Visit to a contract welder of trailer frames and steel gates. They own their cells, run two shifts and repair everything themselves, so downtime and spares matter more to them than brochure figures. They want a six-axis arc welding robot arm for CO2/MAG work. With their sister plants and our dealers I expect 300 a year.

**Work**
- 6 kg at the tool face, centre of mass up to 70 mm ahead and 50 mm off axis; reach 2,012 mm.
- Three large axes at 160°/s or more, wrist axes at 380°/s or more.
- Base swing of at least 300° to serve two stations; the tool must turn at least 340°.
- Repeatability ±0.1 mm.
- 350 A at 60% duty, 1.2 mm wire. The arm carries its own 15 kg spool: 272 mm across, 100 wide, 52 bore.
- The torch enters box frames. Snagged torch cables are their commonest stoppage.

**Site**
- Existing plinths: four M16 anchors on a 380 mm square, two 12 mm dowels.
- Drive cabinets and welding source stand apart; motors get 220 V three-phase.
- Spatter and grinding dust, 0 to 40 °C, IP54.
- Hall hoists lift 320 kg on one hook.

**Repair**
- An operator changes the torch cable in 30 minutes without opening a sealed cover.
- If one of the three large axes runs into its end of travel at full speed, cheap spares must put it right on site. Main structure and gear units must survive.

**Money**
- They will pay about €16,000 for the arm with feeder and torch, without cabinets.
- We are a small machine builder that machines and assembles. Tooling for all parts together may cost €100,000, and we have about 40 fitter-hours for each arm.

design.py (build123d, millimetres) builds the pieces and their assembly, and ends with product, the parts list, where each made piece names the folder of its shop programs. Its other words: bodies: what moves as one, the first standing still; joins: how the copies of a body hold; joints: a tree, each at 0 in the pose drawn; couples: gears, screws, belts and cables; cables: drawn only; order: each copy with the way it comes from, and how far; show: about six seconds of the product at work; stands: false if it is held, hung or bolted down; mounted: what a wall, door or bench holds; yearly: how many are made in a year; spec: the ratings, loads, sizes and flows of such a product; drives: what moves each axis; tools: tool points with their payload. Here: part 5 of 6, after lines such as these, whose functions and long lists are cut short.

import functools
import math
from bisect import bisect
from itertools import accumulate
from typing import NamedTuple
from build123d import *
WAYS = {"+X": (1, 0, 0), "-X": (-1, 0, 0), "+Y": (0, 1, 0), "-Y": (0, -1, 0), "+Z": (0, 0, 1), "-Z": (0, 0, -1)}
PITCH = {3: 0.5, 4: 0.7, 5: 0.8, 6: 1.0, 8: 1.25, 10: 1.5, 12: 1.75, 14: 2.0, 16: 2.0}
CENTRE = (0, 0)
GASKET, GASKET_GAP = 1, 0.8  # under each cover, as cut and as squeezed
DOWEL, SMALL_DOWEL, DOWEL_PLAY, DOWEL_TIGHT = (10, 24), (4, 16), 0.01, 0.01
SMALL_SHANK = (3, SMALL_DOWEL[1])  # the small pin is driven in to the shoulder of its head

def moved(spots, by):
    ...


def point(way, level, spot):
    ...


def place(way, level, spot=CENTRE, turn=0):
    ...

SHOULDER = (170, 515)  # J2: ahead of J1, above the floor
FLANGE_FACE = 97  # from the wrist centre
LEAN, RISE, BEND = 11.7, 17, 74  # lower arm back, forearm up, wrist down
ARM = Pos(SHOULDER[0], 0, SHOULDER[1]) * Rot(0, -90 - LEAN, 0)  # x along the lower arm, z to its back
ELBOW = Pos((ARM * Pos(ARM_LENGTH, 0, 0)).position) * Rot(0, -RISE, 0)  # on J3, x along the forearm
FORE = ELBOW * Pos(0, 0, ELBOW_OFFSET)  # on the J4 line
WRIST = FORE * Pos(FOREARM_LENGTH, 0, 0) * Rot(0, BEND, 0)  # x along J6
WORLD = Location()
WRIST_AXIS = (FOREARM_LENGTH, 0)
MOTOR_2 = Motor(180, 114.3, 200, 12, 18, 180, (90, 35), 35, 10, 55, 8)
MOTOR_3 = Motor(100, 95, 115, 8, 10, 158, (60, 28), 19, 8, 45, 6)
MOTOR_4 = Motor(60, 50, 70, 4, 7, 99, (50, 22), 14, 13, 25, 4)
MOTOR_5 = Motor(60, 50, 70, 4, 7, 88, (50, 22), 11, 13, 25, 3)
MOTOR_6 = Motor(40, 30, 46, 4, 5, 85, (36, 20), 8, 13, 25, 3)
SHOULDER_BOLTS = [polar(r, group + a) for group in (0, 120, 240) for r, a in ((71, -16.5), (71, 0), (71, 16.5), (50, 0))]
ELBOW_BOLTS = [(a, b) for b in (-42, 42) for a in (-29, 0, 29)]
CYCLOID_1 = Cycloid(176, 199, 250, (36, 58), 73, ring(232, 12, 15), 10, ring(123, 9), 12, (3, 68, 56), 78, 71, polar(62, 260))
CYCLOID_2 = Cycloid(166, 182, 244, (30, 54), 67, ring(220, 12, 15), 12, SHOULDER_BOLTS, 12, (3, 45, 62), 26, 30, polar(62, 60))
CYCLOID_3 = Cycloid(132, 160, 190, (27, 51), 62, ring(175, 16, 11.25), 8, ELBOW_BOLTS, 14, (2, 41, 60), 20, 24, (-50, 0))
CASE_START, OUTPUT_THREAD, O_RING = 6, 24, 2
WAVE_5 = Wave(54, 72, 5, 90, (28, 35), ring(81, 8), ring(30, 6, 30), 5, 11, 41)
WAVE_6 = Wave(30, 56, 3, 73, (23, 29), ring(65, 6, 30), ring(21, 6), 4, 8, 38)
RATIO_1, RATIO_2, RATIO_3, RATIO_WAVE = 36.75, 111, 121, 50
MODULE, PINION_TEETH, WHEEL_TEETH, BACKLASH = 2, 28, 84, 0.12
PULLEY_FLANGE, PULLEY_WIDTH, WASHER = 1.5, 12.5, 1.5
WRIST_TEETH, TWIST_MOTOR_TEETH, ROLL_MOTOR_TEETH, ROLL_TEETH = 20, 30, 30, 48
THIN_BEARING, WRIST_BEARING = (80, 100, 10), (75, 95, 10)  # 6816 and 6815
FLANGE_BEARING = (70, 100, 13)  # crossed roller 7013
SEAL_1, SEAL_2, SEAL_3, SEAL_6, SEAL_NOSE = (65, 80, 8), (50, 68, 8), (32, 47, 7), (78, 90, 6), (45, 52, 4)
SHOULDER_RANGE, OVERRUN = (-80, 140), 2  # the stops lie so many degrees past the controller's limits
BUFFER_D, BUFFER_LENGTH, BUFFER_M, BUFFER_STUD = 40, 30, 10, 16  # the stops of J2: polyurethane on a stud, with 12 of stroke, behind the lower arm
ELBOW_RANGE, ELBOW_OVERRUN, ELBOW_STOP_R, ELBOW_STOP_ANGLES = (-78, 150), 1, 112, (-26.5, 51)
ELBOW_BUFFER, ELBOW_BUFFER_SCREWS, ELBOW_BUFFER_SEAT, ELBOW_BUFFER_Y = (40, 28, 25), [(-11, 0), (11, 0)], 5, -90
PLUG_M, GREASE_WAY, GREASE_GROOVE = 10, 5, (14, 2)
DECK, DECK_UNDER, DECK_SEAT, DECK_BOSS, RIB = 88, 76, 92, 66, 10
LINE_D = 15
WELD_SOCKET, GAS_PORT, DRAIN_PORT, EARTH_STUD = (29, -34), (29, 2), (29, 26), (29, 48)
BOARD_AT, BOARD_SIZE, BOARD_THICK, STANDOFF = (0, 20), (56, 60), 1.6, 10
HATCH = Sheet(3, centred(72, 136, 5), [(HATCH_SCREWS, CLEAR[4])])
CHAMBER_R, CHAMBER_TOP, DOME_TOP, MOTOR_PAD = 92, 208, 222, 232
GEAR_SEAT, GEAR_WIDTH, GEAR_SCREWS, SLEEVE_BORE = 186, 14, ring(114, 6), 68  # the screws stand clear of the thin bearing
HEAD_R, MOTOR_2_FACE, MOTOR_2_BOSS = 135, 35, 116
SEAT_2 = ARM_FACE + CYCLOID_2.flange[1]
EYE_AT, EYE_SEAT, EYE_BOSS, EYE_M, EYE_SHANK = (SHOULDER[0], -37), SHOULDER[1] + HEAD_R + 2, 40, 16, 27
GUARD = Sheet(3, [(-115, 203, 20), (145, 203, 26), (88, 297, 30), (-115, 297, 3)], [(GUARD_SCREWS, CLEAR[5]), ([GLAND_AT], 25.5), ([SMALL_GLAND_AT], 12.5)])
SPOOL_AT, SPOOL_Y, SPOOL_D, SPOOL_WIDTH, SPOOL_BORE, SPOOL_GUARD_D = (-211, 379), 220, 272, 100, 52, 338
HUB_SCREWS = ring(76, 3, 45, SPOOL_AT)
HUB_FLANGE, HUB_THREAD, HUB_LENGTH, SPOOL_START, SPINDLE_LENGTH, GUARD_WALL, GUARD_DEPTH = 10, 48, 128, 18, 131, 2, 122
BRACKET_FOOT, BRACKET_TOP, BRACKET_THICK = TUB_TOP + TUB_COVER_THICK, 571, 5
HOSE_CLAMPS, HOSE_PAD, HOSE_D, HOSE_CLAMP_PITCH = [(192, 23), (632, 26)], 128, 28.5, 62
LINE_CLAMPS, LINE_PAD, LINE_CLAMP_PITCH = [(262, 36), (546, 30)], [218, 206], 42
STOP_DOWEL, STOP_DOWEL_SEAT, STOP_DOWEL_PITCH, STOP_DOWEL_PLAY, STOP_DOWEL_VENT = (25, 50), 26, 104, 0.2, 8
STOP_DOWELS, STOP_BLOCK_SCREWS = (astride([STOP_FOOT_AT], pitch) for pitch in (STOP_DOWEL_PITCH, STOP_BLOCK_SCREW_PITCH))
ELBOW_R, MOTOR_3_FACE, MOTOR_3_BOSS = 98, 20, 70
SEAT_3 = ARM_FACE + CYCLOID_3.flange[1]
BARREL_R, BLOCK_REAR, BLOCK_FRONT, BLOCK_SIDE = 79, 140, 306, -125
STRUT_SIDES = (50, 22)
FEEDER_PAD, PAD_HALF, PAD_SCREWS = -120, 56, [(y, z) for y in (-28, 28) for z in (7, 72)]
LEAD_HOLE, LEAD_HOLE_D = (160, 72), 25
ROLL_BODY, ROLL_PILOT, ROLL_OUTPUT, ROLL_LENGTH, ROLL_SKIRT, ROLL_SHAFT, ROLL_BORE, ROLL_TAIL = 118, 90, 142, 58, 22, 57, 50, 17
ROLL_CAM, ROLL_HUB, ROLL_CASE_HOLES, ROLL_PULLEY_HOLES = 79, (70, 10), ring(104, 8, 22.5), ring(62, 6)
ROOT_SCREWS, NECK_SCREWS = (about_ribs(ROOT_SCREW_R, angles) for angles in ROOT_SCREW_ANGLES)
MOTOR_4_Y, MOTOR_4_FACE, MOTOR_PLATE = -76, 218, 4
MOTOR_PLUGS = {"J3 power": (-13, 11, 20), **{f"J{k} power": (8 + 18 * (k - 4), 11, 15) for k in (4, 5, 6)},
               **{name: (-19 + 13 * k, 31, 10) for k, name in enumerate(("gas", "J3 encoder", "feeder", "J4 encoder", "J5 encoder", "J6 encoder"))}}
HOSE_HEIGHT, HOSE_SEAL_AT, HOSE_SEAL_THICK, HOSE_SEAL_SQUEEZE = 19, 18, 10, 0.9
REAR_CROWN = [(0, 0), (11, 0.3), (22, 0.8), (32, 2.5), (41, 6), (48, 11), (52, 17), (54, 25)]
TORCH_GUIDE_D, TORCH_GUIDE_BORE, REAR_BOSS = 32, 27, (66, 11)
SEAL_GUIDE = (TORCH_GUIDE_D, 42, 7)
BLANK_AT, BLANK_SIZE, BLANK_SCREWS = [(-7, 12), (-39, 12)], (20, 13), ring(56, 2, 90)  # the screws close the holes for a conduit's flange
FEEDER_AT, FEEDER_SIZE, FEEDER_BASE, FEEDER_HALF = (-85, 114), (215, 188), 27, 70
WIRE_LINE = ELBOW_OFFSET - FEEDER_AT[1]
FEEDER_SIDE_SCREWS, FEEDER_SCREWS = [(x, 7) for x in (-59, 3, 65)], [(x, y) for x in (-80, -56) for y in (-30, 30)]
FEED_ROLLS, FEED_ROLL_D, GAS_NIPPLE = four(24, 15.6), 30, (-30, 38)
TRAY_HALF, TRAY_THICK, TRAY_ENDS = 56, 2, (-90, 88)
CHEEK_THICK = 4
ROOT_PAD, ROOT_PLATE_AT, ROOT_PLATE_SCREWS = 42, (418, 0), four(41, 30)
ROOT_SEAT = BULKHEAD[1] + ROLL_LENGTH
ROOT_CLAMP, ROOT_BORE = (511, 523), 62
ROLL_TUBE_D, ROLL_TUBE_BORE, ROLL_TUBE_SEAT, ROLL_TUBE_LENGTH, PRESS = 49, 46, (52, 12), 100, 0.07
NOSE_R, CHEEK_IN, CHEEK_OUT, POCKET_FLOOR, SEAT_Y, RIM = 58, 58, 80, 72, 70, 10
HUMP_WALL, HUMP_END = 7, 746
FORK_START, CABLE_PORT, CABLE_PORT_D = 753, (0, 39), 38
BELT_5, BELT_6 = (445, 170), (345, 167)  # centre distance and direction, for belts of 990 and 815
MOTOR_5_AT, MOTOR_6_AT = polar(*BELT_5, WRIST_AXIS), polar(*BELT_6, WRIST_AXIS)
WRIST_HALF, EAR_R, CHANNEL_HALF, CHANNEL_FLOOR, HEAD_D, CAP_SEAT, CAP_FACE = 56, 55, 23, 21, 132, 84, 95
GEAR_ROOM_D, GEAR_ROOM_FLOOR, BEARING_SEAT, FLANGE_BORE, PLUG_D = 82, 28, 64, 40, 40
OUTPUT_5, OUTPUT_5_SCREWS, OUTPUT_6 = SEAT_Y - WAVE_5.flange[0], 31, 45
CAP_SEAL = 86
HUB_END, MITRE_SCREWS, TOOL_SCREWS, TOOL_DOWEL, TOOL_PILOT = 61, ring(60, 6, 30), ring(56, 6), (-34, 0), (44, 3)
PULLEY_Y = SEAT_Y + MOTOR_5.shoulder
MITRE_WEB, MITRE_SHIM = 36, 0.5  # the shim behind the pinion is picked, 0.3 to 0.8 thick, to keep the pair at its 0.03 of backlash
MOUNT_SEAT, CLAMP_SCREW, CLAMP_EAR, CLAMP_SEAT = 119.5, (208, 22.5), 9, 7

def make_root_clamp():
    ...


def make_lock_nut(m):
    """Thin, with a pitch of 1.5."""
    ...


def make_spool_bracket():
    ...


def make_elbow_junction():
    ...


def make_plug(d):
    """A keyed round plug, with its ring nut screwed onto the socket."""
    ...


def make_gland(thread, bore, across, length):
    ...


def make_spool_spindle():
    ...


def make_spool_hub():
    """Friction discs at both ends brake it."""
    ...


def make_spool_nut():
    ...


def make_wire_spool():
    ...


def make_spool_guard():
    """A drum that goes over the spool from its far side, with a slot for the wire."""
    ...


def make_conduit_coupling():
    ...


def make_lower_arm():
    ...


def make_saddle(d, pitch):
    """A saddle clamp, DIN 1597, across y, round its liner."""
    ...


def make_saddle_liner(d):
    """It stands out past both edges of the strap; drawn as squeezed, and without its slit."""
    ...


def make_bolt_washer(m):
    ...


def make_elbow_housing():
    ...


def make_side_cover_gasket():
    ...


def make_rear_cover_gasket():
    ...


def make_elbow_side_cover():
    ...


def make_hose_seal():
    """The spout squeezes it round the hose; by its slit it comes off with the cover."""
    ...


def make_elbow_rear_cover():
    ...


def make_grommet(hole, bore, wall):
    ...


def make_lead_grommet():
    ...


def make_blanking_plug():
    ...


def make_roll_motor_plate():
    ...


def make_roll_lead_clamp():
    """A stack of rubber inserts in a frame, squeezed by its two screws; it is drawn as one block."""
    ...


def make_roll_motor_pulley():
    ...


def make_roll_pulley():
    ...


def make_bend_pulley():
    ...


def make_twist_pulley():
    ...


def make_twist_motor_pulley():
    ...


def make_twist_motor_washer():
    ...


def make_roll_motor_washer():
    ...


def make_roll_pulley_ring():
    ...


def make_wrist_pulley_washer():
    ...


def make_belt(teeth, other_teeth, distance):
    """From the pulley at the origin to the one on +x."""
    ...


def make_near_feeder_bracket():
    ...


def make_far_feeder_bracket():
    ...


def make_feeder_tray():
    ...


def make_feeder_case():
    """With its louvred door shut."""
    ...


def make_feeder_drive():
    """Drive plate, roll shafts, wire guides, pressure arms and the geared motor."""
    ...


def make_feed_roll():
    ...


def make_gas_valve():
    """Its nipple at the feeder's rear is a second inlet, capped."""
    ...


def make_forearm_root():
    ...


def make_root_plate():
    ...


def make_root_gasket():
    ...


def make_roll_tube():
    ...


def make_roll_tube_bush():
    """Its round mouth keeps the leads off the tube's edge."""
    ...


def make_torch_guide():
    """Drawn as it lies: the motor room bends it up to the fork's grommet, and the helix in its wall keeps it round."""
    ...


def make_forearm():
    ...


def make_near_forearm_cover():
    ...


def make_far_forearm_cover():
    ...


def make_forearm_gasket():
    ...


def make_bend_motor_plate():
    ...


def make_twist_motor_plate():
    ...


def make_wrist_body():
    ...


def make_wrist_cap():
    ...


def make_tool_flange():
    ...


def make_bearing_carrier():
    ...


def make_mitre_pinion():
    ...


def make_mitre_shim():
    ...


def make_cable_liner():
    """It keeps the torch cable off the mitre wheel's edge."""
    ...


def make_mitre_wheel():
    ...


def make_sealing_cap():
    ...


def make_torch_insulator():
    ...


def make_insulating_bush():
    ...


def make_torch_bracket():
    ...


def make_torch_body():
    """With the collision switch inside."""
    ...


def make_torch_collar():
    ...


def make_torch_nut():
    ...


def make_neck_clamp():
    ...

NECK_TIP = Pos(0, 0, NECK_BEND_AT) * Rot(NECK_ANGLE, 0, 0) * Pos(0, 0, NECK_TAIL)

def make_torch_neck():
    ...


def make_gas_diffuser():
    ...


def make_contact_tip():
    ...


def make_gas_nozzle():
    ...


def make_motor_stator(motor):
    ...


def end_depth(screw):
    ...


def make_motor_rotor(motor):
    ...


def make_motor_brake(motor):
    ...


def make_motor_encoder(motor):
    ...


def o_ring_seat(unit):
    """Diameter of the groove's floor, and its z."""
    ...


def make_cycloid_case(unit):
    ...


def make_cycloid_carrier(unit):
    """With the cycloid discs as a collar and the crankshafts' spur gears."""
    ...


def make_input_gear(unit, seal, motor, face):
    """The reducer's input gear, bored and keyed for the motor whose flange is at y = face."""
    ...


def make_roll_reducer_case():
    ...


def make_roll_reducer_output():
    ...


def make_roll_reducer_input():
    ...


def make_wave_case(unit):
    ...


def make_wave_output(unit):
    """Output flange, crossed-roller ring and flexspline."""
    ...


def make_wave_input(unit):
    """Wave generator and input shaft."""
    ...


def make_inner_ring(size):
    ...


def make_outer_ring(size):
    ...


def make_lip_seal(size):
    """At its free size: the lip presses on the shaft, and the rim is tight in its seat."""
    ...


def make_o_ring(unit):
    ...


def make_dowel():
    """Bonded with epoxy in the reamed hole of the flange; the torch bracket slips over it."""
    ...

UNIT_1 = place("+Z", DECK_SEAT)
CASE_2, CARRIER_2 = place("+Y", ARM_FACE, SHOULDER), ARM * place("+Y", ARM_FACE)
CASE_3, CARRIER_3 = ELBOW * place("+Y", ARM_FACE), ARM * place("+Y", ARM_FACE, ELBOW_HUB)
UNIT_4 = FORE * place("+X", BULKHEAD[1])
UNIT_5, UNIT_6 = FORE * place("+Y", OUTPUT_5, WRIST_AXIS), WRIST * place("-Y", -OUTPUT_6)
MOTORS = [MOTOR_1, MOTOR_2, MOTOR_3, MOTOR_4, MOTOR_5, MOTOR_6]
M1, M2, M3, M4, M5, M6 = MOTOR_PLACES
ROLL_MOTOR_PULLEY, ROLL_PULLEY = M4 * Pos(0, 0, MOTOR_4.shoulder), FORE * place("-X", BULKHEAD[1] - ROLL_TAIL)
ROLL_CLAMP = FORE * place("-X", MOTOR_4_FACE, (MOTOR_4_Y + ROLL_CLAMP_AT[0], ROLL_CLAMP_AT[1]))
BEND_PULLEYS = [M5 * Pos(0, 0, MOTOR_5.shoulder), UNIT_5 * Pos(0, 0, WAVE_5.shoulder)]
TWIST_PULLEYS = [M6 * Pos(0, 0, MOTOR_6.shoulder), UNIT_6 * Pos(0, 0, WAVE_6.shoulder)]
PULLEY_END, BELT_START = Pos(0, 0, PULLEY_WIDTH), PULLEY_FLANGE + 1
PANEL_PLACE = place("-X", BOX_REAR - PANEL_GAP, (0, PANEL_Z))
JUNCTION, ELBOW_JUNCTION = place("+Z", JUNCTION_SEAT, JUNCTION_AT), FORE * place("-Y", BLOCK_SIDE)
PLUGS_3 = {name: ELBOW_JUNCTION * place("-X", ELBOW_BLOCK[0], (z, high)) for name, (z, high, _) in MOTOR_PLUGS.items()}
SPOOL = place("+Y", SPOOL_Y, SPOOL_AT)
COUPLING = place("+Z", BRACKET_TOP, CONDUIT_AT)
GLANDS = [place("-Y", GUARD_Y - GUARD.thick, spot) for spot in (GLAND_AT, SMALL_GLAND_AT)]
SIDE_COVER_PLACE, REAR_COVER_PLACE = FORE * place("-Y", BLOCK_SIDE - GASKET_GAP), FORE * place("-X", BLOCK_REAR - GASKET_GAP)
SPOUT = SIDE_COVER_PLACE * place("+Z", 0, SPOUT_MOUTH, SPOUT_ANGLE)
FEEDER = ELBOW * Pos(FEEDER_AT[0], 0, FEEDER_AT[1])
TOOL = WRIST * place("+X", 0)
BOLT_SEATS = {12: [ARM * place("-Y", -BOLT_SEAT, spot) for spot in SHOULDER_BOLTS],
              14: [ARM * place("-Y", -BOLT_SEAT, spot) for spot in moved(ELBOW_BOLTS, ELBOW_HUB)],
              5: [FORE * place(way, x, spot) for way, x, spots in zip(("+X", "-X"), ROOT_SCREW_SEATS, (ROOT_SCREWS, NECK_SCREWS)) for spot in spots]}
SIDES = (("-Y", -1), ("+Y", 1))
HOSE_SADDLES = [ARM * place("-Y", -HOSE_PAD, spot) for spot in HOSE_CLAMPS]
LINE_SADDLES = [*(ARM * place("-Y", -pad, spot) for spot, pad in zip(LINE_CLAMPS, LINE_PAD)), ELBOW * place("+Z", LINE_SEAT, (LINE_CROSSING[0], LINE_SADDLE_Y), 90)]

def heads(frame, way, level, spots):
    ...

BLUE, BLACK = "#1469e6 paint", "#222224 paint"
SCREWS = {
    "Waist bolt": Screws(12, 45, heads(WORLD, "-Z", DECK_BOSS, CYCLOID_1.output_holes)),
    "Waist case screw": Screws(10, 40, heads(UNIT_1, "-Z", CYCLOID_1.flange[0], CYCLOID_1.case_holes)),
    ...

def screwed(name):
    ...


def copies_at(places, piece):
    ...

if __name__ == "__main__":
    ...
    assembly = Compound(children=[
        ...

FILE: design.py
        GLANDS[0] * make_gland(25, LINE_D + 0.4, 38, 34),  # Welding line gland-1
        GLANDS[0] * place("-Z", -GUARD.thick) * make_lock_nut(25),  # Gland nut-1
        GLANDS[1] * make_gland(12, 6.4, 18, 18),  # Spare gland-1
        *copies_at([*heads(PANEL_PLACE, "-Z", 0, [GAS_PORT, DRAIN_PORT]), GLANDS[1] * place("-Z", -GUARD.thick)], make_lock_nut(12)),  # Small lock nut
        place("-Y", SPOOL_Y) * make_spool_bracket(),  # Spool bracket-1
        SPOOL * Pos(0, 0, SPINDLE_LENGTH) * make_spool_guard(),  # Spool guard-1
        SPOOL * make_spool_spindle(),  # Spool spindle-1
        SPOOL * make_spool_hub(),  # Spool hub-1
        SPOOL * make_spool_nut(),  # Spool nut-1
        SPOOL * Pos(0, 0, SPOOL_START) * make_wire_spool(),  # Wire spool-1
        COUPLING * make_conduit_coupling(),  # Conduit coupling-1
        COUPLING * place("-Z", -BRACKET_THICK) * make_lock_nut(16),  # Coupling nut-1
        place("-Y", SEAT_2 + 30 + SEAL_2[2], SHOULDER) * make_lip_seal(SEAL_2),  # J2 seal-1
        CASE_2 * make_cycloid_case(CYCLOID_2),  # J2 reducer case-1
        CARRIER_2 * make_cycloid_carrier(CYCLOID_2),  # J2 reducer carrier-1
        CASE_2 * Rot(0, 0, 180) * make_input_gear(CYCLOID_2, SEAL_2, MOTOR_2, MOTOR_2_FACE),  # J2 reducer input-1
        CASE_2 * Pos(0, 0, o_ring_seat(CYCLOID_2)[1]) * make_o_ring(CYCLOID_2),  # J2 O-ring-1
        M2 * make_motor_stator(MOTOR_2),  # J2 motor stator-1
        M2 * make_motor_rotor(MOTOR_2),  # J2 motor rotor-1
        M2 * make_motor_brake(MOTOR_2),  # J2 motor brake-1
        M2 * make_motor_encoder(MOTOR_2),  # J2 motor encoder-1
        ARM * make_lower_arm(),  # Lower arm-1

        *copies_at(HOSE_SADDLES, make_saddle(HOSE_D, HOSE_CLAMP_PITCH)),  # Hose saddle
        *copies_at(LINE_SADDLES, make_saddle(LINE_D, LINE_CLAMP_PITCH)),  # Line saddle
        *copies_at(HOSE_SADDLES, make_saddle_liner(HOSE_D)),  # Hose saddle liner
        *copies_at(LINE_SADDLES, make_saddle_liner(LINE_D)),  # Line saddle liner
        *copies_at(BOLT_SEATS[12], make_bolt_washer(12)),  # Shoulder bolt washer
        *copies_at(BOLT_SEATS[14], make_bolt_washer(14)),  # Elbow bolt washer
        ELBOW * make_elbow_housing(),  # Elbow housing-1
        ELBOW * place("-Y", SEAT_3 + 26 + SEAL_3[2]) * make_lip_seal(SEAL_3),  # J3 seal-1
        CASE_3 * make_cycloid_case(CYCLOID_3),  # J3 reducer case-1
        CARRIER_3 * make_cycloid_carrier(CYCLOID_3),  # J3 reducer carrier-1
        CASE_3 * make_input_gear(CYCLOID_3, SEAL_3, MOTOR_3, MOTOR_3_FACE),  # J3 reducer input-1
        CASE_3 * Pos(0, 0, o_ring_seat(CYCLOID_3)[1]) * make_o_ring(CYCLOID_3),  # J3 O-ring-1
        M3 * make_motor_stator(MOTOR_3),  # J3 motor stator-1
        M3 * make_motor_rotor(MOTOR_3),  # J3 motor rotor-1
        M3 * make_motor_brake(MOTOR_3),  # J3 motor brake-1
        M3 * make_motor_encoder(MOTOR_3),  # J3 motor encoder-1
        ELBOW * place("+Y", STRUT_SIDES[1], LEAD_HOLE) * make_lead_grommet(),  # Lead grommet-1
        UNIT_4 * make_roll_reducer_case(),  # J4 reducer case-1
        UNIT_4 * make_roll_reducer_output(),  # J4 reducer output-1
        UNIT_4 * make_roll_reducer_input(),  # J4 reducer input-1
        ROLL_PULLEY * make_roll_pulley(),  # Roll pulley-1
        ROLL_PULLEY * PULLEY_END * make_roll_pulley_ring(),  # Roll pulley ring-1
        FORE * place("+X", MOTOR_4_FACE, (MOTOR_4_Y, 0)) * make_roll_motor_plate(),  # Roll motor plate-1
        ROLL_CLAMP * make_roll_lead_clamp(),  # Roll lead clamp-1
        M4 * make_motor_stator(MOTOR_4),  # J4 motor stator-1
        M4 * make_motor_rotor(MOTOR_4),  # J4 motor rotor-1
        M4 * make_motor_brake(MOTOR_4),  # J4 motor brake-1
        M4 * make_motor_encoder(MOTOR_4),  # J4 motor encoder-1
        ROLL_MOTOR_PULLEY * make_roll_motor_pulley(),  # Roll motor pulley-1
        ROLL_MOTOR_PULLEY * PULLEY_END * make_roll_motor_washer(),  # Roll motor washer-1
        FORE * place("+X", MOTOR_4_FACE + MOTOR_4.shoulder + BELT_START, (MOTOR_4_Y, 0)) * make_belt(ROLL_MOTOR_TEETH, ROLL_TEETH, -MOTOR_4_Y),  # Roll belt-1
        ELBOW_JUNCTION * make_elbow_junction(),  # Elbow junction-1
        PLUGS_3["J3 power"] * make_plug(MOTOR_PLUGS["J3 power"][2]),  # J3 power plug-1
        *copies_at(list(PLUGS_3.values())[1:4], make_plug(MOTOR_PLUGS["J4 power"][2])),  # Wrist power plug
        *copies_at(list(PLUGS_3.values())[4:], make_plug(MOTOR_PLUGS["feeder"][2])),  # Small plug
        FORE * place("-Y", BLOCK_SIDE) * make_side_cover_gasket(),  # Side cover gasket-1
        FORE * place("-X", BLOCK_REAR) * make_rear_cover_gasket(),  # Rear cover gasket-1
        SIDE_COVER_PLACE * make_elbow_side_cover(),  # Elbow side cover-1
        SPOUT * place("+X", HOSE_SEAL_AT) * make_hose_seal(),  # Hose seal-1
        REAR_COVER_PLACE * make_elbow_rear_cover(),  # Elbow rear cover-1
        REAR_COVER_PLACE * Pos(0, 0, REAR_CROWN[-1][0] - SEAL_GUIDE[2]) * make_lip_seal(SEAL_GUIDE),  # Torch guide seal-1
        *copies_at(heads(REAR_COVER_PLACE, "-X", BLOCK_SIDE, BLANK_AT), make_blanking_plug()),  # Blanking plug
        ELBOW * place("-Y", CHEEK_THICK - PAD_HALF) * make_near_feeder_bracket(),  # Near feeder bracket-1
        ELBOW * place("+Y", PAD_HALF - CHEEK_THICK) * make_far_feeder_bracket(),  # Far feeder bracket-1
        FEEDER * Pos(0, 0, -TRAY_THICK) * make_feeder_tray(),  # Feeder tray-1
        FEEDER * make_feeder_case(),  # Feeder case-1
        FEEDER * make_feeder_drive(),  # Feeder drive-1
        *copies_at(heads(FEEDER, "+Y", 0, moved(FEED_ROLLS, (0, WIRE_LINE))), make_feed_roll()),  # Feed roll
        FEEDER * place("-X", -FEEDER_SIZE[0] / 2, GAS_NIPPLE) * make_gas_valve(),  # Gas valve-1
        FORE * make_forearm_root(),  # Forearm root-1
        *copies_at(BOLT_SEATS[5], make_bolt_washer(5)),  # Root screw washer
        FORE * place("+X", ROOT_SEAT - ROLL_TUBE_LENGTH) * make_roll_tube(),  # Roll tube-1
        FORE * place("+X", ROOT_SEAT - ROLL_TUBE_LENGTH) * make_roll_tube_bush(),  # Roll tube bush-1
        FORE * make_torch_guide(),  # Torch cable guide-1
        *copies_at([FORE * place(way, side * ROOT_PAD, ROOT_PLATE_AT) for way, side in SIDES], make_root_gasket()),  # Root gasket
        *copies_at([FORE * place(way, side * (ROOT_PAD + GASKET_GAP), ROOT_PLATE_AT) for way, side in SIDES], make_root_plate()),  # Root plate
        FORE * place("+X", ROOT_CLAMP[0]) * make_root_clamp(),  # Root harness clamp-1
        FORE * make_forearm(),  # Forearm-1
        FORE * place("+X", FORK_START, CABLE_PORT) * make_grommet(CABLE_PORT_D, TORCH_GUIDE_D - 1.2, FORK_START - HUMP_END),  # Fork grommet-1
        *copies_at([FORE * place("-Y", y) for y in (-CHEEK_OUT, CHEEK_OUT + GASKET)], make_forearm_gasket()),  # Forearm gasket
        FORE * place("-Y", -CHEEK_OUT - GASKET_GAP) * make_near_forearm_cover(),  # Near forearm cover-1
        FORE * place("+Y", CHEEK_OUT + GASKET_GAP) * make_far_forearm_cover(),  # Far forearm cover-1
        FORE * place("+Y", SEAT_Y, MOTOR_5_AT) * make_bend_motor_plate(),  # Bend motor plate-1
        M5 * make_motor_stator(MOTOR_5),  # J5 motor stator-1
        M5 * make_motor_rotor(MOTOR_5),  # J5 motor rotor-1
        M5 * make_motor_brake(MOTOR_5),  # J5 motor brake-1
        M5 * make_motor_encoder(MOTOR_5),  # J5 motor encoder-1
        UNIT_5 * make_wave_case(WAVE_5),  # J5 reducer case-1
        WRIST * place("+Y", OUTPUT_5) * make_wave_output(WAVE_5),  # J5 reducer output-1
        UNIT_5 * make_wave_input(WAVE_5),  # J5 reducer input-1
        *copies_at(BEND_PULLEYS, make_bend_pulley()),  # Bend pulley
        FORE * place("+Y", PULLEY_Y + BELT_START, WRIST_AXIS, -BELT_5[1]) * make_belt(WRIST_TEETH, WRIST_TEETH, BELT_5[0]),  # Bend belt-1
        FORE * place("-Y", -SEAT_Y, MOTOR_6_AT) * make_twist_motor_plate(),  # Twist motor plate-1
        M6 * make_motor_stator(MOTOR_6),  # J6 motor stator-1
        M6 * make_motor_rotor(MOTOR_6),  # J6 motor rotor-1
        M6 * make_motor_brake(MOTOR_6),  # J6 motor brake-1
        M6 * make_motor_encoder(MOTOR_6),  # J6 motor encoder-1
        WRIST * place("-Y", 0) * make_bearing_carrier(),  # Bearing carrier-1
        WRIST * place("-Y", -CHEEK_IN) * make_inner_ring(WRIST_BEARING),  # Wrist bearing inner ring-1
        WRIST * place("-Y", -CHEEK_IN) * make_outer_ring(WRIST_BEARING),  # Wrist bearing outer ring-1
        UNIT_6 * make_wave_case(WAVE_6),  # J6 reducer case-1
        UNIT_6 * make_wave_output(WAVE_6),  # J6 reducer output-1
        UNIT_6 * make_wave_input(WAVE_6),  # J6 reducer input-1
        TWIST_PULLEYS[0] * make_twist_motor_pulley(),  # Twist motor pulley-1
        TWIST_PULLEYS[0] * PULLEY_END * make_twist_motor_washer(),  # Twist motor washer-1
        TWIST_PULLEYS[1] * make_twist_pulley(),  # Twist pulley-1
        *copies_at([seat * PULLEY_END for seat in (*BEND_PULLEYS, TWIST_PULLEYS[1])], make_wrist_pulley_washer()),  # Wrist pulley washer
        FORE * place("-Y", -PULLEY_Y - BELT_START, WRIST_AXIS, BELT_6[1]) * make_belt(WRIST_TEETH, TWIST_MOTOR_TEETH, BELT_6[0]),  # Twist belt-1
        WRIST * make_wrist_body(),  # Wrist body-1
        WRIST * place("-Y", -CHANNEL_HALF - 0.5) * make_sealing_cap(),  # Sealing cap-1
        WRIST * place("-Y", 0) * make_mitre_pinion(),  # Mitre pinion-1
        WRIST * place("-Y", MITRE_SHIM - OUTPUT_6) * make_mitre_shim(),  # Mitre shim-1
        TOOL * make_mitre_wheel(),  # Mitre wheel-1
        TOOL * make_cable_liner(),  # Wrist cable liner-1
        TOOL * Pos(0, 0, GEAR_ROOM_FLOOR - 1 - SEAL_NOSE[2]) * make_lip_seal(SEAL_NOSE),  # Mitre wheel seal-1
        TOOL * Pos(0, 0, BEARING_SEAT) * make_inner_ring(FLANGE_BEARING),  # Flange bearing inner ring-1
        TOOL * Pos(0, 0, BEARING_SEAT) * make_outer_ring(FLANGE_BEARING),  # Flange bearing outer ring-1
        TOOL * Rot(0, 0, 90) * make_wrist_cap(),  # Wrist cap-1
        WRIST * place("-X", CAP_SEAL + SEAL_6[2]) * make_lip_seal(SEAL_6),  # Flange seal-1
        TOOL * make_tool_flange(),  # Tool flange-1
        TOOL * Pos(*TOOL_DOWEL, FLANGE_FACE - 8) * make_dowel(),  # Tool dowel-1
        TOOL * make_torch_insulator(),  # Torch insulator-1
        WRIST * make_torch_bracket(),  # Torch bracket-1
        *copies_at(heads(TOOL, "+Z", MOUNT_SEAT, TOOL_SCREWS), make_insulating_bush()),  # Insulating bush
        TOOL * make_torch_body(),  # Torch body-1
        TOOL * make_torch_collar(),  # Torch collar-1
        TOOL * make_torch_nut(),  # Torch nut-1
        TOOL * make_neck_clamp(),  # Neck clamp-1
        TOOL * make_torch_neck(),  # Torch neck-1
        TOOL * NECK_TIP * make_gas_diffuser(),  # Gas diffuser-1
        TOOL * NECK_TIP * make_contact_tip(),  # Contact tip-1
        TOOL * NECK_TIP * make_gas_nozzle(),  # Gas nozzle-1
        *screwed("Waist bolt"),  # Waist bolt
        *screwed("Waist case screw"),  # Waist case screw
        *screwed("Waist tube screw"),  # Waist tube screw
        *screwed("Floor cover screw"),  # Floor cover screw
        *screwed("Harness clamp screw"),  # Harness clamp screw
        *screwed("Panel screw"),  # Panel screw
        *screwed("Socket screw"),  # Socket screw
        *screwed("Hatch screw"),  # Hatch screw
        *screwed("Battery screw"),  # Battery screw
        *screwed("Board screw"),  # Board screw
        *screwed("Earth screw"),  # Earth screw
        *screwed("Centre gear screw"),  # Centre gear screw
        *screwed("Pinion set screw"),  # Pinion set screw
        *screwed("Waist motor screw"),  # Waist motor screw
        *screwed("Lead clamp screw"),  # Lead clamp screw
        *screwed("Tub cover screw"),  # Tub cover screw
        *screwed("Spool bracket screw"),  # Spool bracket screw
        *screwed("Spindle screw"),  # Spindle screw
        *screwed("Spool guard screw"),  # Spool guard screw
        *screwed("Guard screw"),  # Guard screw
        *screwed("Junction screw"),  # Junction screw
        *screwed("Elbow junction screw"),  # Elbow junction screw
        *screwed("Guide screw"),  # Guide screw
        *screwed("Stop pin screw"),  # Stop pin screw
        *screwed("Stop block screw"),  # Stop block screw
        *screwed("Stop screw"),  # Stop screw
        *screwed("Elbow buffer screw"),  # Elbow buffer screw
        *screwed("Shoulder case screw"),  # Shoulder case screw
        *screwed("Shoulder motor screw"),  # Shoulder motor screw
        *screwed("Shoulder input screw"),  # Shoulder input screw
        *screwed("Shoulder bolt"),  # Shoulder bolt
        *screwed("Elbow bolt"),  # Elbow bolt
        *screwed("Grease plug"),  # Grease plug
        *screwed("Wrist grease plug"),  # Wrist grease plug
        *screwed("Saddle screw"),  # Saddle screw
        *screwed("Elbow case screw"),  # Elbow case screw
        *screwed("Elbow motor screw"),  # Elbow motor screw
        *screwed("Elbow input screw"),  # Elbow input screw
        *screwed("Roll reducer screw"),  # Roll reducer screw
        *screwed("Roll pulley screw"),  # Roll pulley screw
        *screwed("Roll motor screw"),  # Roll motor screw
        *screwed("Roll shaft screw"),  # Roll shaft screw
        *screwed("Roll plate screw"),  # Roll plate screw
        *screwed("Roll clamp screw"),  # Roll clamp screw
        *screwed("Side cover screw"),  # Side cover screw
        *screwed("Rear cover screw"),  # Rear cover screw
        *screwed("Blanking screw"),  # Blanking screw
        *screwed("Feeder bracket screw"),  # Feeder bracket screw
        *screwed("Feeder screw"),  # Feeder screw
        *screwed("Tray screw"),  # Tray screw
        *screwed("Root screw"),  # Root screw
        *screwed("Root plate screw"),  # Root plate screw
        *screwed("Forearm screw"),  # Forearm screw
        *screwed("Forearm cover screw"),  # Forearm cover screw
        *screwed("Bend motor screw"),  # Bend motor screw
        *screwed("Bend plate screw"),  # Bend plate screw
        *screwed("Bend reducer screw"),  # Bend reducer screw
        *screwed("Bend output screw"),  # Bend output screw
        *screwed("Twist motor screw"),  # Twist motor screw
        *screwed("Twist plate screw"),  # Twist plate screw
        *screwed("Twist reducer screw"),  # Twist reducer screw
        *screwed("Carrier screw"),  # Carrier screw
        *screwed("Wrist shaft screw"),  # Wrist shaft screw
        *screwed("Mitre pinion screw"),  # Mitre pinion screw
        *screwed("Mitre wheel screw"),  # Mitre wheel screw
        *screwed("Wrist cap screw"),  # Wrist cap screw
        *screwed("Tool screw"),  # Tool screw
        *screwed("Clamp screw"),  # Clamp screw
    ])


# ================================================================ the product
def made(material, finish):
    return {"material": material, "finish": finish}


def bought(name, finish, grams, material="steel", threads=()):
    return {"bought": name, "finish": finish, "material": material, "grams": grams, **({"threads": list(threads)} if threads else {})}


def tapped(m, way, start, end, spots, male=False, pitch=None):
    return [{"male": male, "d": m, "pitch": pitch or PITCH[m], "from": list(point(way, start, spot)), "to": list(point(way, end, spot))} for spot in spots]


def end_thread(m, end):
    return tapped(m, "+Z", end, end - end_depth(m), [CENTRE]) if m else []


def neck_thread(m, length):
    return tapped(m, "+Z", 0, -length, [CENTRE], True, 1.5)


# Lower arm, elbow housing, forearm root, forearm, wrist body and torch bracket are solution treated and aged to T6 before they are machined; covers stay as cast
MADE = {
    **{name: made("ductile iron", BLUE) for name in ("Base", "Turntable")},
    **{name: made("aluminium A356", BLUE)
       for name in ("Lower arm", "Elbow housing", "Elbow side cover", "Elbow rear cover", "Forearm root", "Forearm", "Near forearm cover",
                    "Far forearm cover", "Wrist body")},
    "Torch bracket": made("aluminium A356", BLACK),
    **{name: made("mild steel S235", BLACK)
       for name in ("Floor cover", "Connector panel", "Battery hatch", "Tub cover", "Guard plate", "Spool bracket", "Near feeder bracket",
                    "Far feeder bracket", "Feeder tray")},
    **{name: made("mild steel S235", "zinc steel")
       for name in ("Roll motor plate", "Bend motor plate", "Twist motor plate", "Roll motor washer", "Roll pulley ring", "Wrist pulley washer",
                    "Twist motor washer")},
    **{name: made("aluminium 6061-T6", "aluminium")
       for name in ("Roll tube", "Roll pulley", "Roll motor pulley", "Bend pulley", "Twist pulley", "Twist motor pulley")},
    **{name: made("alloy steel 42CrMo4", "steel") for name in ("Centre gear", "Waist pinion")},
    "Waist tube": made("steel C45", "steel"),
    **{name: made("steel C45", "blackened steel") for name in ("Waist stop pin", "Bearing carrier", "Stop bush")},
    "Shoulder stop block": made("mild steel S235", BLUE),
    "Elbow stop post": made("steel C45", BLUE),
    "Waist harness guide": made("PA6", "white plastic"),
    "Tool flange": made("alloy steel 42CrMo4", "blackened steel"),
    "Wrist cap": made("aluminium 6061-T6", BLUE),
    "Root plate": made("aluminium 5052-H32", BLUE),
    "Torch insulator": made("phenolic laminate", "black plastic"),
    **{name: made("rubber NBR", "black rubber")
       for name in ("Panel gasket", "Entry gasket", "Hatch gasket", "Side cover gasket", "Rear cover gasket", "Root gasket", "Forearm gasket", "Hose seal")},
    "Mitre shim": made("steel DC01", "steel"),
    "Battery board": made("FR4", "green plastic"),
}
MOTOR_RATINGS = [("2 kW 9.5 N m, 2000 to 4000 rpm,", 9400), ("3 kW 14.3 N m, 2000 to 4000 rpm,", 17500), ("1.5 kW 4.8 N m, 3000 to 5000 rpm,", 5400),
                 ("400 W 1.27 N m, 3000 to 6000 rpm,", 1600), ("200 W 0.64 N m, 3000 to 6000 rpm,", 1200), ("100 W 0.32 N m, 3000 to 6000 rpm,", 650)]
CYCLOIDS = [(CYCLOID_1, "hollow cycloidal reducer 100C, 36.75:1, with main bearings", (8300, 10400, 500)),
            (CYCLOID_2, "cycloidal reducer 110E, 111:1, with main bearings and input gear", (6400, 10400, 600)),
            (CYCLOID_3, "cycloidal reducer 40E, 121:1, with main bearings and input gear", (3700, 5400, 200))]
WAVES = [(5, WAVE_5, "strain wave reducer size 20, 50:1, with crossed-roller bearing and input shaft", (600, 300, 180)),
         (6, WAVE_6, "strain wave reducer size 14, 50:1, with crossed-roller bearing and input shaft", (380, 80, 50))]
ROLL_REDUCER = f"large-bore strain wave reducer size 32, 50:1, bore {ROLL_BORE}, with crossed-roller bearing and input flange"
JUNCTION_NAME = "harness junction block with keyed plugs and gas coupling, 400 V 40 A"
ELBOW_JUNCTION_NAME = "junction block with keyed plugs, M17 630 V 30 A, M12 630 V 16 A and M8, and gas coupling"
SADDLE_NAME = "rubber-lined saddle clamp {}"
FEEDER_NAME = "four-roll wire feeder 24 V 80 W with gas valve"
TORCH_NAME = "air-cooled robot torch 350 A, 22 degree neck, with collision switch"
HUB_NAME = "spool hub with friction brake"
BOUGHT = {
    **{f"J{k} motor {part}": bought(f"AC servo motor 220 V {rating} with 24 V brake and 17-bit absolute encoder", finish, round(grams * share),
                                    threads=end_thread(motor.end_screw, motor.reach) * (part == "rotor"))
       for k, (motor, (rating, grams)) in enumerate(zip(MOTORS, MOTOR_RATINGS), 1)
       for part, finish, share in (("stator", BLACK, 0.58), ("rotor", "steel", 0.25), ("brake", "zinc steel", 0.14), ("encoder", "black plastic", 0.03))},
    **{f"J{k} reducer {part}": bought(name, finish, grams, threads=threads)
       for k, (unit, name, masses) in enumerate(CYCLOIDS, 1)
       for part, finish, grams, threads in zip(("case", "carrier", "input"), ("blackened steel", "steel", "steel"), masses,
                                               ([], tapped(unit.output_m, "+Z", 0, OUTPUT_THREAD, unit.output_holes),
                                                tapped(5, "+Z", GEAR_SEAT - DECK_SEAT, GEAR_SEAT - DECK_SEAT - 8, GEAR_SCREWS) * (k == 1)))},
    **{f"J{k} O-ring": bought(f"O-ring {o_ring_seat(unit)[0]:.0f} x {O_RING} NBR", "black rubber", 2, "rubber NBR")
       for k, (unit, _, _) in enumerate(CYCLOIDS, 1)},
    "J4 reducer case": bought(ROLL_REDUCER, "steel", 1500, threads=tapped(6, "+Z", 0, 16, ROLL_CASE_HOLES)),
    "J4 reducer output": bought(ROLL_REDUCER, "blackened steel", 1500, threads=tapped(5, "+Z", ROLL_LENGTH, ROLL_LENGTH - 15, ROOT_SCREWS)),
    "J4 reducer input": bought(ROLL_REDUCER, "steel", 800, threads=tapped(3, "+Z", -ROLL_TAIL, 9 - ROLL_TAIL, ROLL_PULLEY_HOLES)),
    **{f"J{k} reducer {part}": bought(name, "steel", grams, threads=threads)
       for k, unit, name, masses in WAVES
       for part, grams, threads in zip(("case", "output", "input"), masses,
                                       ([], tapped(unit.output_m, "+Z", 0, 11, unit.output_holes),
                                        end_thread(MOTOR_5.end_screw, unit.shoulder + PULLEY_WIDTH - 0.5)))},
    **{f"Thin bearing {part} ring": bought("ball bearing 6816-2RS C3 80 x 100 x 10", "steel", 75) for part in ("inner", "outer")},
    **{f"Wrist bearing {part} ring": bought("ball bearing 6815-2RS C3 75 x 95 x 10", "steel", 70) for part in ("inner", "outer")},
    **{f"Flange bearing {part} ring": bought("crossed roller bearing 7013, 70 x 100 x 13", "steel", grams) for part, grams in (("inner", 220), ("outer", 130))},
    **{name: bought("lip seal {} x {} x {} NBR".format(*size), "black rubber", size[1] * size[2] // 60, "rubber NBR")
       for name, size in (("J1 seal", SEAL_1), ("J2 seal", SEAL_2), ("J3 seal", SEAL_3), ("Flange seal", SEAL_6), ("Mitre wheel seal", SEAL_NOSE),
                          ("Torch guide seal", SEAL_GUIDE))},
    "Sealing cap": bought("end cap seal 40 x 4 NBR", "black rubber", 6, "rubber NBR"),
    "Mitre pinion": bought("ground mitre gear, module 2, 38 teeth, flanged", "steel", 300),
    "Mitre wheel": bought("ground mitre gear, module 2, 38 teeth, 40 bore", "steel", 700, threads=tapped(4, "+Z", HUB_END, HUB_END - 12, MITRE_SCREWS)),
    **{name: bought(f"timing belt HTD {length}-5M-9", "black rubber", length // 30, "rubber CR")
       for name, length in (("Roll belt", 350), ("Bend belt", 990), ("Twist belt", 815))},
    "Buffer": bought("polyurethane buffer 40 x 30 with M10 stud", "#1469e6 plastic", 70, "TPU", tapped(BUFFER_M, "+Z", 0, -BUFFER_STUD, [CENTRE], True)),
    "Stop dowel": bought("hardened dowel pin {} m6 x {}".format(*STOP_DOWEL), "steel", 192),
    "Waist stop sleeve": bought("polyurethane sleeve 36 x 25 x 34", "#1469e6 plastic", 21, "TPU"),
    "Carrier dowel": bought("hardened diamond locating pin {} n6/g6 x {}".format(*DOWEL), "steel", 12),
    "Root dowel": bought("hardened diamond locating pin {} g6 x {}, shank {} n6".format(*SMALL_DOWEL, SMALL_SHANK[0]), "steel", 1),
    **{name: bought(f"hardened washer ISO 7092 M{m} 300 HV", "blackened steel", grams)
       for name, m, grams in (("Shoulder bolt washer", 12, 3), ("Elbow bolt washer", 14, 5))},
    "Root screw washer": bought("hardened washer ISO 7089 M5 300 HV", BLUE, 0.4),
    "Elbow buffer": bought("polyurethane block buffer {} x {} x {}, 95 Shore A, with two steel seats for M4".format(*ELBOW_BUFFER), "#1469e6 plastic", 33, "TPU"),
    "Lifting eye": bought(f"eyebolt DIN 580 M{EYE_M}, 700 kg", "zinc steel", 280, threads=tapped(EYE_M, "+Z", 0, -EYE_SHANK, [CENTRE], True)),
    **{f"{name} socket": bought(f"heavy-duty connector 16B, bulkhead housing with seal and {insert}", "#6f736c paint", 260, "aluminium")
       for name, insert in (("Power", "modules of 4 poles 70 A, 4 poles 40 A and 20 poles 16 A, 400 V"), ("Signal", "72-pole insert 10 A"))},
    "Welding socket": bought("welding panel socket 50-70, 400 A", "black plastic", 90, "brass", neck_thread(24, 12)),
    "Gas port": bought("bulkhead hose nipple for shielding gas", "brass", 30, "brass", neck_thread(12, 12)),
    "Drain port": bought("bulkhead hose nipple with screw cap, for grease", "brass", 30, "brass", neck_thread(12, 12)),
    "Drain fitting": bought("swivel push-in elbow M10 for 8 mm hose", "brass", 22, "brass", tapped(PLUG_M, "+Z", 0, -8, [CENTRE], True)),
    **{name: bought(f"lock nut M{m} x 1.5", "brass", m // 2, "brass", tapped(m, "+Z", 0, 5, [CENTRE], False, 1.5))
       for name, m in (("Small lock nut", 12), ("Coupling nut", 16), ("Socket nut", 24), ("Gland nut", 25))},
    "Battery pack": bought("lithium thionyl chloride pack 3.6 V 4.2 Ah, 2 x ER17335, with fuse, lead and plug", "black plastic", 45, "ABS"),
    "Board spacer": bought("hexagon spacer M3 x 10, male and female", "brass", 2, "brass",
                           tapped(3, "+Z", STANDOFF, STANDOFF - 7, [CENTRE]) + tapped(3, "+Z", 0, -HATCH.thick, [CENTRE], True)),
    **{name: bought(JUNCTION_NAME, "black plastic", grams, "PA6")
       for name, grams in (("Turntable junction", 190), ("Power trunk plug", 40), ("Signal trunk plug", 20), ("Gas coupling", 8))},
    **{name: bought(ELBOW_JUNCTION_NAME, "black plastic", grams, "PA6")
       for name, grams in (("Elbow junction", 110), ("J3 power plug", 25), ("Wrist power plug", 12), ("Small plug", 5))},
    "Welding line gland": bought("cable gland M25", "white plastic", 30, "PA6", neck_thread(25, 11)),
    "Spare gland": bought("cable gland M12", "white plastic", 5, "PA6", neck_thread(12, 11)),
    **{name: bought(SADDLE_NAME.format(d), "zinc steel", round(d)) for name, d in (("Hose saddle", HOSE_D), ("Line saddle", LINE_D))},
    **{f"{name} saddle liner": bought(SADDLE_NAME.format(d), "black rubber", d // 4, "rubber EPDM") for name, d in (("Hose", HOSE_D), ("Line", LINE_D))},
    "Lead grommet": bought("sealing grommet 25 for four cables", "black rubber", 6, "rubber CR"),
    "Fork grommet": bought(f"sealing grommet {CABLE_PORT_D} for {TORCH_GUIDE_D} mm tube", "black rubber", 7, "rubber CR"),
    "Torch cable guide": {**bought(f"smooth polyurethane hose {TORCH_GUIDE_D} x {TORCH_GUIDE_BORE} with a steel helix in its wall, least bend radius 110, 680 long",
                                   "black plastic", 230, "TPU"), "flexible": True},
    "Roll tube bush": bought(f"push-on end bush for {ROLL_TUBE_D} mm tube, round-mouthed", "white plastic", 13, "PA6"),
    "Roll lead clamp": bought("split cable clamp with rubber inserts, five cables", "black plastic", 16, "PA6-GF30"),
    "Entry harness clamp": bought("split cable entry frame IP54 with rubber inserts, eleven cables", "black plastic", 190, "PA6-GF30"),
    "Motor lead clamp": bought("split cable clamp with rubber inserts, four cables", "black plastic", 40, "PA6-GF30"),
    "Wrist cable liner": bought("flanged cable bush 40 x 36 x 42", "black rubber", 14, "TPU"),
    "Insulating bush": bought("insulating shoulder bush for M4, 6 x 10", "black plastic", 0.3, "PPS-GF40"),
    "Root harness clamp": bought("slit rubber cable clamp insert 62, for a 32 mm tube and five cables", "black rubber", 33, "rubber NBR"),
    "Earth lock washer": bought("toothed lock washer DIN 6797 A 5.3", "zinc steel", 0.3),
    "Earth lug": bought("earth ring lug DIN 46234, M5, 4 mm2", "tin", 1.5, "copper"),
    "Blanking plug": bought("blanking plug 20 x 13", "black rubber", 2, "rubber CR"),
    "Spool spindle": bought(HUB_NAME, "zinc steel", 600,
                            threads=tapped(5, "+Z", 0, HUB_FLANGE, [(x - SPOOL_AT[0], SPOOL_AT[1] - z) for x, z in HUB_SCREWS]) + tapped(6, "+Z",
                                    SPINDLE_LENGTH, SPINDLE_LENGTH - 14, [CENTRE])),
    "Spool hub": bought(HUB_NAME, "black plastic", 220, "PA6", tapped(HUB_THREAD, "+Z", SPOOL_START + SPOOL_WIDTH - 2, HUB_LENGTH, [CENTRE], True, 2)),
    "Spool nut": bought("spool hub nut M48 x 2", "black plastic", 30, "PA6",
                        tapped(HUB_THREAD, "+Z", SPOOL_START + SPOOL_WIDTH, HUB_LENGTH, [CENTRE], False, 2)),
    "Wire spool": bought("spool D270 with 15 kg of 1.2 mm welding wire", "#1d1d1c plastic", 15700, "PS"),

    "Spool guard": bought("translucent spool cover 338", "#e6e7ee plastic", 400, "PP"),
    "Conduit coupling": bought("wire conduit coupling with bend guard", "#2b2b2b plastic", 70, "PA6", neck_thread(16, BRACKET_THICK + 8)),
    "Feeder case": bought(FEEDER_NAME, "#2a2a2b plastic", 1500, "PC-ABS V0",
                          tapped(5, "+Z", 0, 12, FEEDER_SCREWS) + [t for s in (-1, 1)
                                  for t in tapped(4, "+Y", s * TRAY_HALF, s * (TRAY_HALF - 12), FEEDER_SIDE_SCREWS)]),
    "Feeder drive": bought(FEEDER_NAME, "aluminium", 2900, "aluminium"),
    "Feed roll": bought(FEEDER_NAME, "steel", 60),
    "Gas valve": bought(FEEDER_NAME, "brass", 180, "brass"),
    **{name: bought(TORCH_NAME, finish, grams, material) for name, finish, grams, material in (
        ("Torch body", "#22221f plastic", 620, "PA6-GF30"), ("Torch collar", "brass", 22, "brass"), ("Torch nut", "#b08a62 paint", 220, "brass"),
        ("Neck clamp", "#b08a62 paint", 160, "brass"),
        ("Torch neck", "brass", 190, "brass"), ("Gas diffuser", "brass", 55, "brass"), ("Contact tip", "copper", 10, "copper"),
        ("Gas nozzle", "#9c3f3a paint", 80, "copper"))},
    "Tool dowel": bought("glass-fibre dowel 4 x 16", "#b9c79a plastic", 0.4, "FR4"),
    **{name: {"bought": f"{screws.standard} M{screws.m}x{screws.length}", "finish": screws.finish} for name, screws in SCREWS.items()},
}


def of(*names):
    """Copies by name: every copy of a screw, the first of anything else, or the numbered one."""
    return [copy for name in names for copy in ([name] if name[-1].isdigit() else numbered(name, 1, len(SCREWS[name].places) if name in SCREWS else 1))]


def numbered(name, first, last):
    return [f"{name}-{k}" for k in range(first, last + 1)]


def motor_case(k):
    return of(*(f"J{k} motor {part}" for part in ("stator", "brake", "encoder")))


def whole_motor(k):
    return motor_case(k) + of(f"J{k} motor rotor")


def at(frame, *where):
    return list((frame * Pos(*where)).position)


def toward(frame, way):
    return [round(v, 6) for v in (frame * Pos(*WAYS[way])).position - frame.position]


FEEDER_PARTS = of("Feeder case", "Feeder drive", "Gas valve") + numbered("Feed roll", 1, 4)
JUNCTION_PARTS = of("Turntable junction", "Power trunk plug", "Signal trunk plug", "Gas coupling")
ELBOW_JUNCTION_PARTS = of("Elbow junction", "J3 power plug") + numbered("Wrist power plug", 1, 3) + numbered("Small plug", 1, 6)
HOSE_SADDLE_PARTS, LINE_SADDLE_PARTS = (numbered(f"{name} saddle", 1, 2) + numbered(f"{name} saddle liner", 1, 2) for name in ("Hose", "Line"))
SHOULDER_WASHERS, ELBOW_WASHERS = numbered("Shoulder bolt washer", 1, len(SHOULDER_BOLTS)), numbered("Elbow bolt washer", 1, len(ELBOW_BOLTS))
ROOT_WASHERS = numbered("Root screw washer", 1, len(BOLT_SEATS[5]))
TORCH_PARTS = of("Torch body", "Torch collar", "Torch nut", "Neck clamp", "Torch neck", "Gas diffuser", "Contact tip", "Gas nozzle")
STOP_DOWEL_PARTS = numbered("Stop dowel", 1, len(STOP_DOWELS))
STOP_BUSH_PARTS = numbered("Stop bush", 1, len(STOP_DOWELS))
BUSHES = numbered("Insulating bush", 1, len(TOOL_SCREWS))
BODIES = {
    "base": of("Base"),
    "turntable": of("Turntable", "J1 reducer case", "J1 O-ring", "Waist case screw", "Thin bearing outer ring", "J1 seal", "Waist motor screw",
                    *JUNCTION_PARTS, "Junction screw", "Waist stop pin", "Waist stop sleeve", "Stop pin screw",
                    "Tub cover", "Tub cover screw", "Guard plate", "Guard screw", "Welding line gland", "Gland nut", "Spare gland", "Small lock nut-3",
                    "Spool bracket", "Spool bracket screw", "Spool guard",
                    "Spool guard screw", "Spool spindle", "Coupling nut", "Earth lock washer-2", "Earth lug-2", "Earth screw-2",
                    "Spindle screw", "Conduit coupling", "Motor lead clamp", "Lead clamp screw", *numbered("Grease plug", 3, 5),
                    "Lifting eye",
                    "J2 seal", "J2 reducer case", "J2 O-ring", "Shoulder case screw", "Shoulder motor screw") + motor_case(1) + motor_case(2),
    "centre gear": of("Centre gear", "J1 reducer input", "Centre gear screw", "Thin bearing inner ring"),
    "J1 rotor": of("J1 motor rotor", "Waist pinion", "Pinion set screw"),
    "spool": of("Spool hub", "Spool nut", "Wire spool"),
    "J2 rotor": of("J2 motor rotor", "J2 reducer input", "Shoulder input screw"),
    "lower arm": of("Lower arm", "J2 reducer carrier", "J3 reducer carrier", "Shoulder bolt", "Elbow bolt", "Grease plug-1", "Grease plug-2",
                    "Shoulder stop block", *STOP_DOWEL_PARTS, *STOP_BUSH_PARTS, "Stop block screw",
                    *numbered("Buffer", 1, 2), *numbered("Elbow buffer", 1, 2), "Elbow buffer screw", *numbered("Saddle screw", 1, 8),
                    "Carrier dowel-2", "Carrier dowel-3", "Earth lock washer-6", "Earth lug-6",
                    "Earth screw-6") + HOSE_SADDLE_PARTS + LINE_SADDLE_PARTS + SHOULDER_WASHERS + ELBOW_WASHERS,
    "elbow": of("Elbow housing", "J3 seal", "J3 reducer case", "J3 O-ring", "Elbow case screw", "Elbow motor screw", "Lead grommet", "J4 reducer case",
                "Roll reducer screw", "Roll motor plate", "Roll motor screw",
                "Roll plate screw", "Roll belt", *ELBOW_JUNCTION_PARTS, "Elbow junction screw", "Elbow side cover", "Side cover screw",
                "Elbow rear cover", "Rear cover screw", "Blanking screw", "Torch guide seal", "Roll lead clamp", "Roll clamp screw",
                "Blanking plug-1", "Blanking plug-2", *numbered("Elbow stop post", 1, 2), "Stop screw",
                "Line saddle-3", "Line saddle liner-3", *numbered("Saddle screw", 9, 10), "Grease plug-6", "Near feeder bracket",
                "Far feeder bracket", "Feeder bracket screw", "Feeder tray",
                "Feeder screw", "Tray screw", "Hose seal", "Side cover gasket", "Rear cover gasket", "Earth lock washer-4", "Earth lug-4",
                "Earth screw-4") + FEEDER_PARTS + motor_case(3) + motor_case(4),
    "J3 rotor": of("J3 motor rotor", "J3 reducer input", "Elbow input screw"),
    "J4 input": of("J4 reducer input", "Roll pulley", "Roll pulley ring", "Roll pulley screw"),
    "J4 rotor": of("J4 motor rotor", "Roll motor pulley", "Roll motor washer", "Roll shaft screw"),
    "forearm": of("Forearm root", "J4 reducer output", "Root screw", "Roll tube", "Root plate-1", "Root plate-2", "Root plate screw", "Forearm",
                  "Forearm screw", "Near forearm cover", "Far forearm cover",
                  "Forearm cover screw", "Bend motor plate", "Bend motor screw", "Bend plate screw", "J5 reducer case", "Bend reducer screw", "Bend belt",
                  "Twist motor plate", "Twist motor screw",
                  "Twist plate screw", "Twist belt", "Wrist bearing outer ring", "Roll tube bush", "Torch cable guide",
                  "Root harness clamp", "Root dowel-1", "Root dowel-2",
                  "Fork grommet", "Root gasket-1", "Root gasket-2", "Forearm gasket-1", "Forearm gasket-2", "Earth lock washer-5", "Earth lug-5",
                  "Earth screw-5") + ROOT_WASHERS + motor_case(5) + motor_case(6),
    "J5 rotor": of("J5 motor rotor", "Bend pulley-1", "Wrist pulley washer-1", "Wrist shaft screw-1"),
    "J5 input": of("J5 reducer input", "Bend pulley-2", "Wrist pulley washer-2", "Wrist shaft screw-2"),
    "J6 rotor": of("J6 motor rotor", "Twist motor pulley", "Twist motor washer", "Wrist shaft screw-3"),
    "J6 input": of("J6 reducer input", "Twist pulley", "Wrist pulley washer-3", "Wrist shaft screw-4"),
    "wrist": of("Wrist body", "J5 reducer output", "Bend output screw", "Sealing cap", "Mitre wheel seal",
                "Bearing carrier", "Carrier screw", "J6 reducer case", "Twist reducer screw", "Wrist bearing inner ring",
                "Flange bearing outer ring", "Wrist cap", "Flange seal", "Wrist cap screw", "Wrist grease plug"),
    "mitre pinion": of("Mitre pinion", "Mitre shim", "J6 reducer output", "Mitre pinion screw"),
    "flange": of("Tool flange", "Mitre wheel", "Mitre wheel screw", "Flange bearing inner ring", "Tool dowel", "Torch insulator", "Torch bracket",
                 "Tool screw", "Clamp screw",
                 "Wrist cable liner") + BUSHES + TORCH_PARTS,
}


def hinge(name, on, moves, frame, way, where=(0, 0, 0), **more):
    return {"name": name, "type": "hinge", "on": on, "moves": moves, "at": at(frame, *where), "axis": toward(frame, way), **more}


def from_pose(low, high, pose):
    return [round(low - pose, 1), round(high - pose, 1)]


JOINTS = [
    hinge("J1", "base", "turntable", UNIT_1, "+Z", (0, 0, 45), range=[-168, 168]),
    hinge("J2", "turntable", "lower arm", CASE_2, "+Z", (0, 0, 40), range=from_pose(*SHOULDER_RANGE, -LEAN)),
    hinge("J3", "lower arm", "elbow", CASE_3, "-Z", (0, 0, 40), range=from_pose(*ELBOW_RANGE, RISE - LEAN)),
    hinge("J4", "elbow", "forearm", UNIT_4, "+Z", (0, 0, 33), range=[-190, 190]),
    hinge("J5", "forearm", "wrist", WRIST, "-Y", range=from_pose(-130, 110, -BEND)),
    hinge("J6", "wrist", "flange", TOOL, "+Z", (0, 0, 70), range=[-190, 190]),
    hinge("centre gear", "turntable", "centre gear", WORLD, "+Z", (0, 0, CHAMBER_TOP)),
    hinge("J1 rotor", "turntable", "J1 rotor", M1, "-Z"),
    hinge("J2 rotor", "turntable", "J2 rotor", M2, "-Z"),
    hinge("J3 rotor", "elbow", "J3 rotor", M3, "+Z"),
    hinge("J4 input", "elbow", "J4 input", UNIT_4, "+Z"),
    hinge("J4 rotor", "elbow", "J4 rotor", M4, "+Z"),
    hinge("J5 input", "forearm", "J5 input", UNIT_5, "-Z", (0, 0, 33)),
    hinge("J5 rotor", "forearm", "J5 rotor", M5, "-Z"),
    hinge("mitre pinion", "wrist", "mitre pinion", UNIT_6, "+Z", (0, 0, 10)),
    hinge("J6 input", "wrist", "J6 input", UNIT_6, "+Z", (0, 0, 28)),
    hinge("J6 rotor", "forearm", "J6 rotor", M6, "+Z"),
    hinge("spool", "turntable", "spool", SPOOL, "+Z", (0, 0, 60), holds_by=of("Spool hub", "Spool spindle")),
]


def through_reducer(follows, drive, ratio, k, output):
    return {"follows": follows, "drive": drive, "ratio": ratio, "between": of(f"J{k} reducer input", f"J{k} reducer {output}"), "unit": True}


COUPLES = [
    through_reducer("centre gear", "J1", -RATIO_1, 1, "carrier"),
    {"follows": "J1 rotor", "drive": "centre gear", "ratio": -WHEEL_TEETH / PINION_TEETH, "between": of("Waist pinion", "Centre gear")},
    through_reducer("J2 rotor", "J2", RATIO_2, 2, "carrier"),
    through_reducer("J3 rotor", "J3", -RATIO_3, 3, "carrier"),
    through_reducer("J4 input", "J4", RATIO_WAVE, 4, "output"),
    {"follows": "J4 rotor", "drive": "J4 input", "between": of("Roll motor pulley", "Roll pulley"), "belt": "Roll belt-1"},
    through_reducer("J5 input", "J5", -RATIO_WAVE, 5, "output"),
    {"follows": "J5 rotor", "drive": "J5 input", "between": numbered("Bend pulley", 1, 2), "belt": "Bend belt-1"},
    {"follows": "mitre pinion", "drive": "J6", "ratio": -1, "between": of("Mitre pinion", "Mitre wheel")},
    # The J6 reducer is on the wrist and its belt passes J5, so the motor also turns 2/3 as far as J5 bends; here it follows J6 alone
    # The belt steps up 3:2, so that the motor needs 3,550 rpm with J5 and J6 both at full speed
    through_reducer("J6 input", "mitre pinion", -RATIO_WAVE, 6, "output"),
    {"follows": "J6 rotor", "drive": "J6 input", "between": of("Twist motor pulley", "Twist pulley"), "belt": "Twist belt-1"},
]


def put(frame, way, travel, *names):
    return {"put": [copy for name in names for copy in ([name] if name[0] == "@" else of(name))], "from": toward(frame, way), "travel": travel}


def fasten(name, first=1, last=None):
    screws = SCREWS[name]
    return put(screws.places[first - 1], "+Z", screws.length + 2, *numbered(name, first, last or len(screws.places)))


def slip_in(name, frame, way, *numbers):
    """Screws that are set into their holes from the side; a straight driver then turns them."""
    screws = SCREWS[name]
    return {"put": [f"{name}-{k}" for k in numbers],
            "path": [[v * (screws.length + 2) for v in toward(screws.places[0], "+Z")], [v * 120 for v in toward(frame, way)]]}


def neck_steps(way, *numbers):
    """The forearm's screws on one side, each after its washer."""
    screws = slip_in("Forearm screw", FORE, way, *numbers)
    return [{**screws, "put": [ROOT_WASHERS[len(ROOT_SCREWS) + k - 1] for k in numbers]}, screws]


def begin(*names):
    return {"put": of(*names)}


def group(name, *steps):
    return {"group": name, "steps": list(steps)}
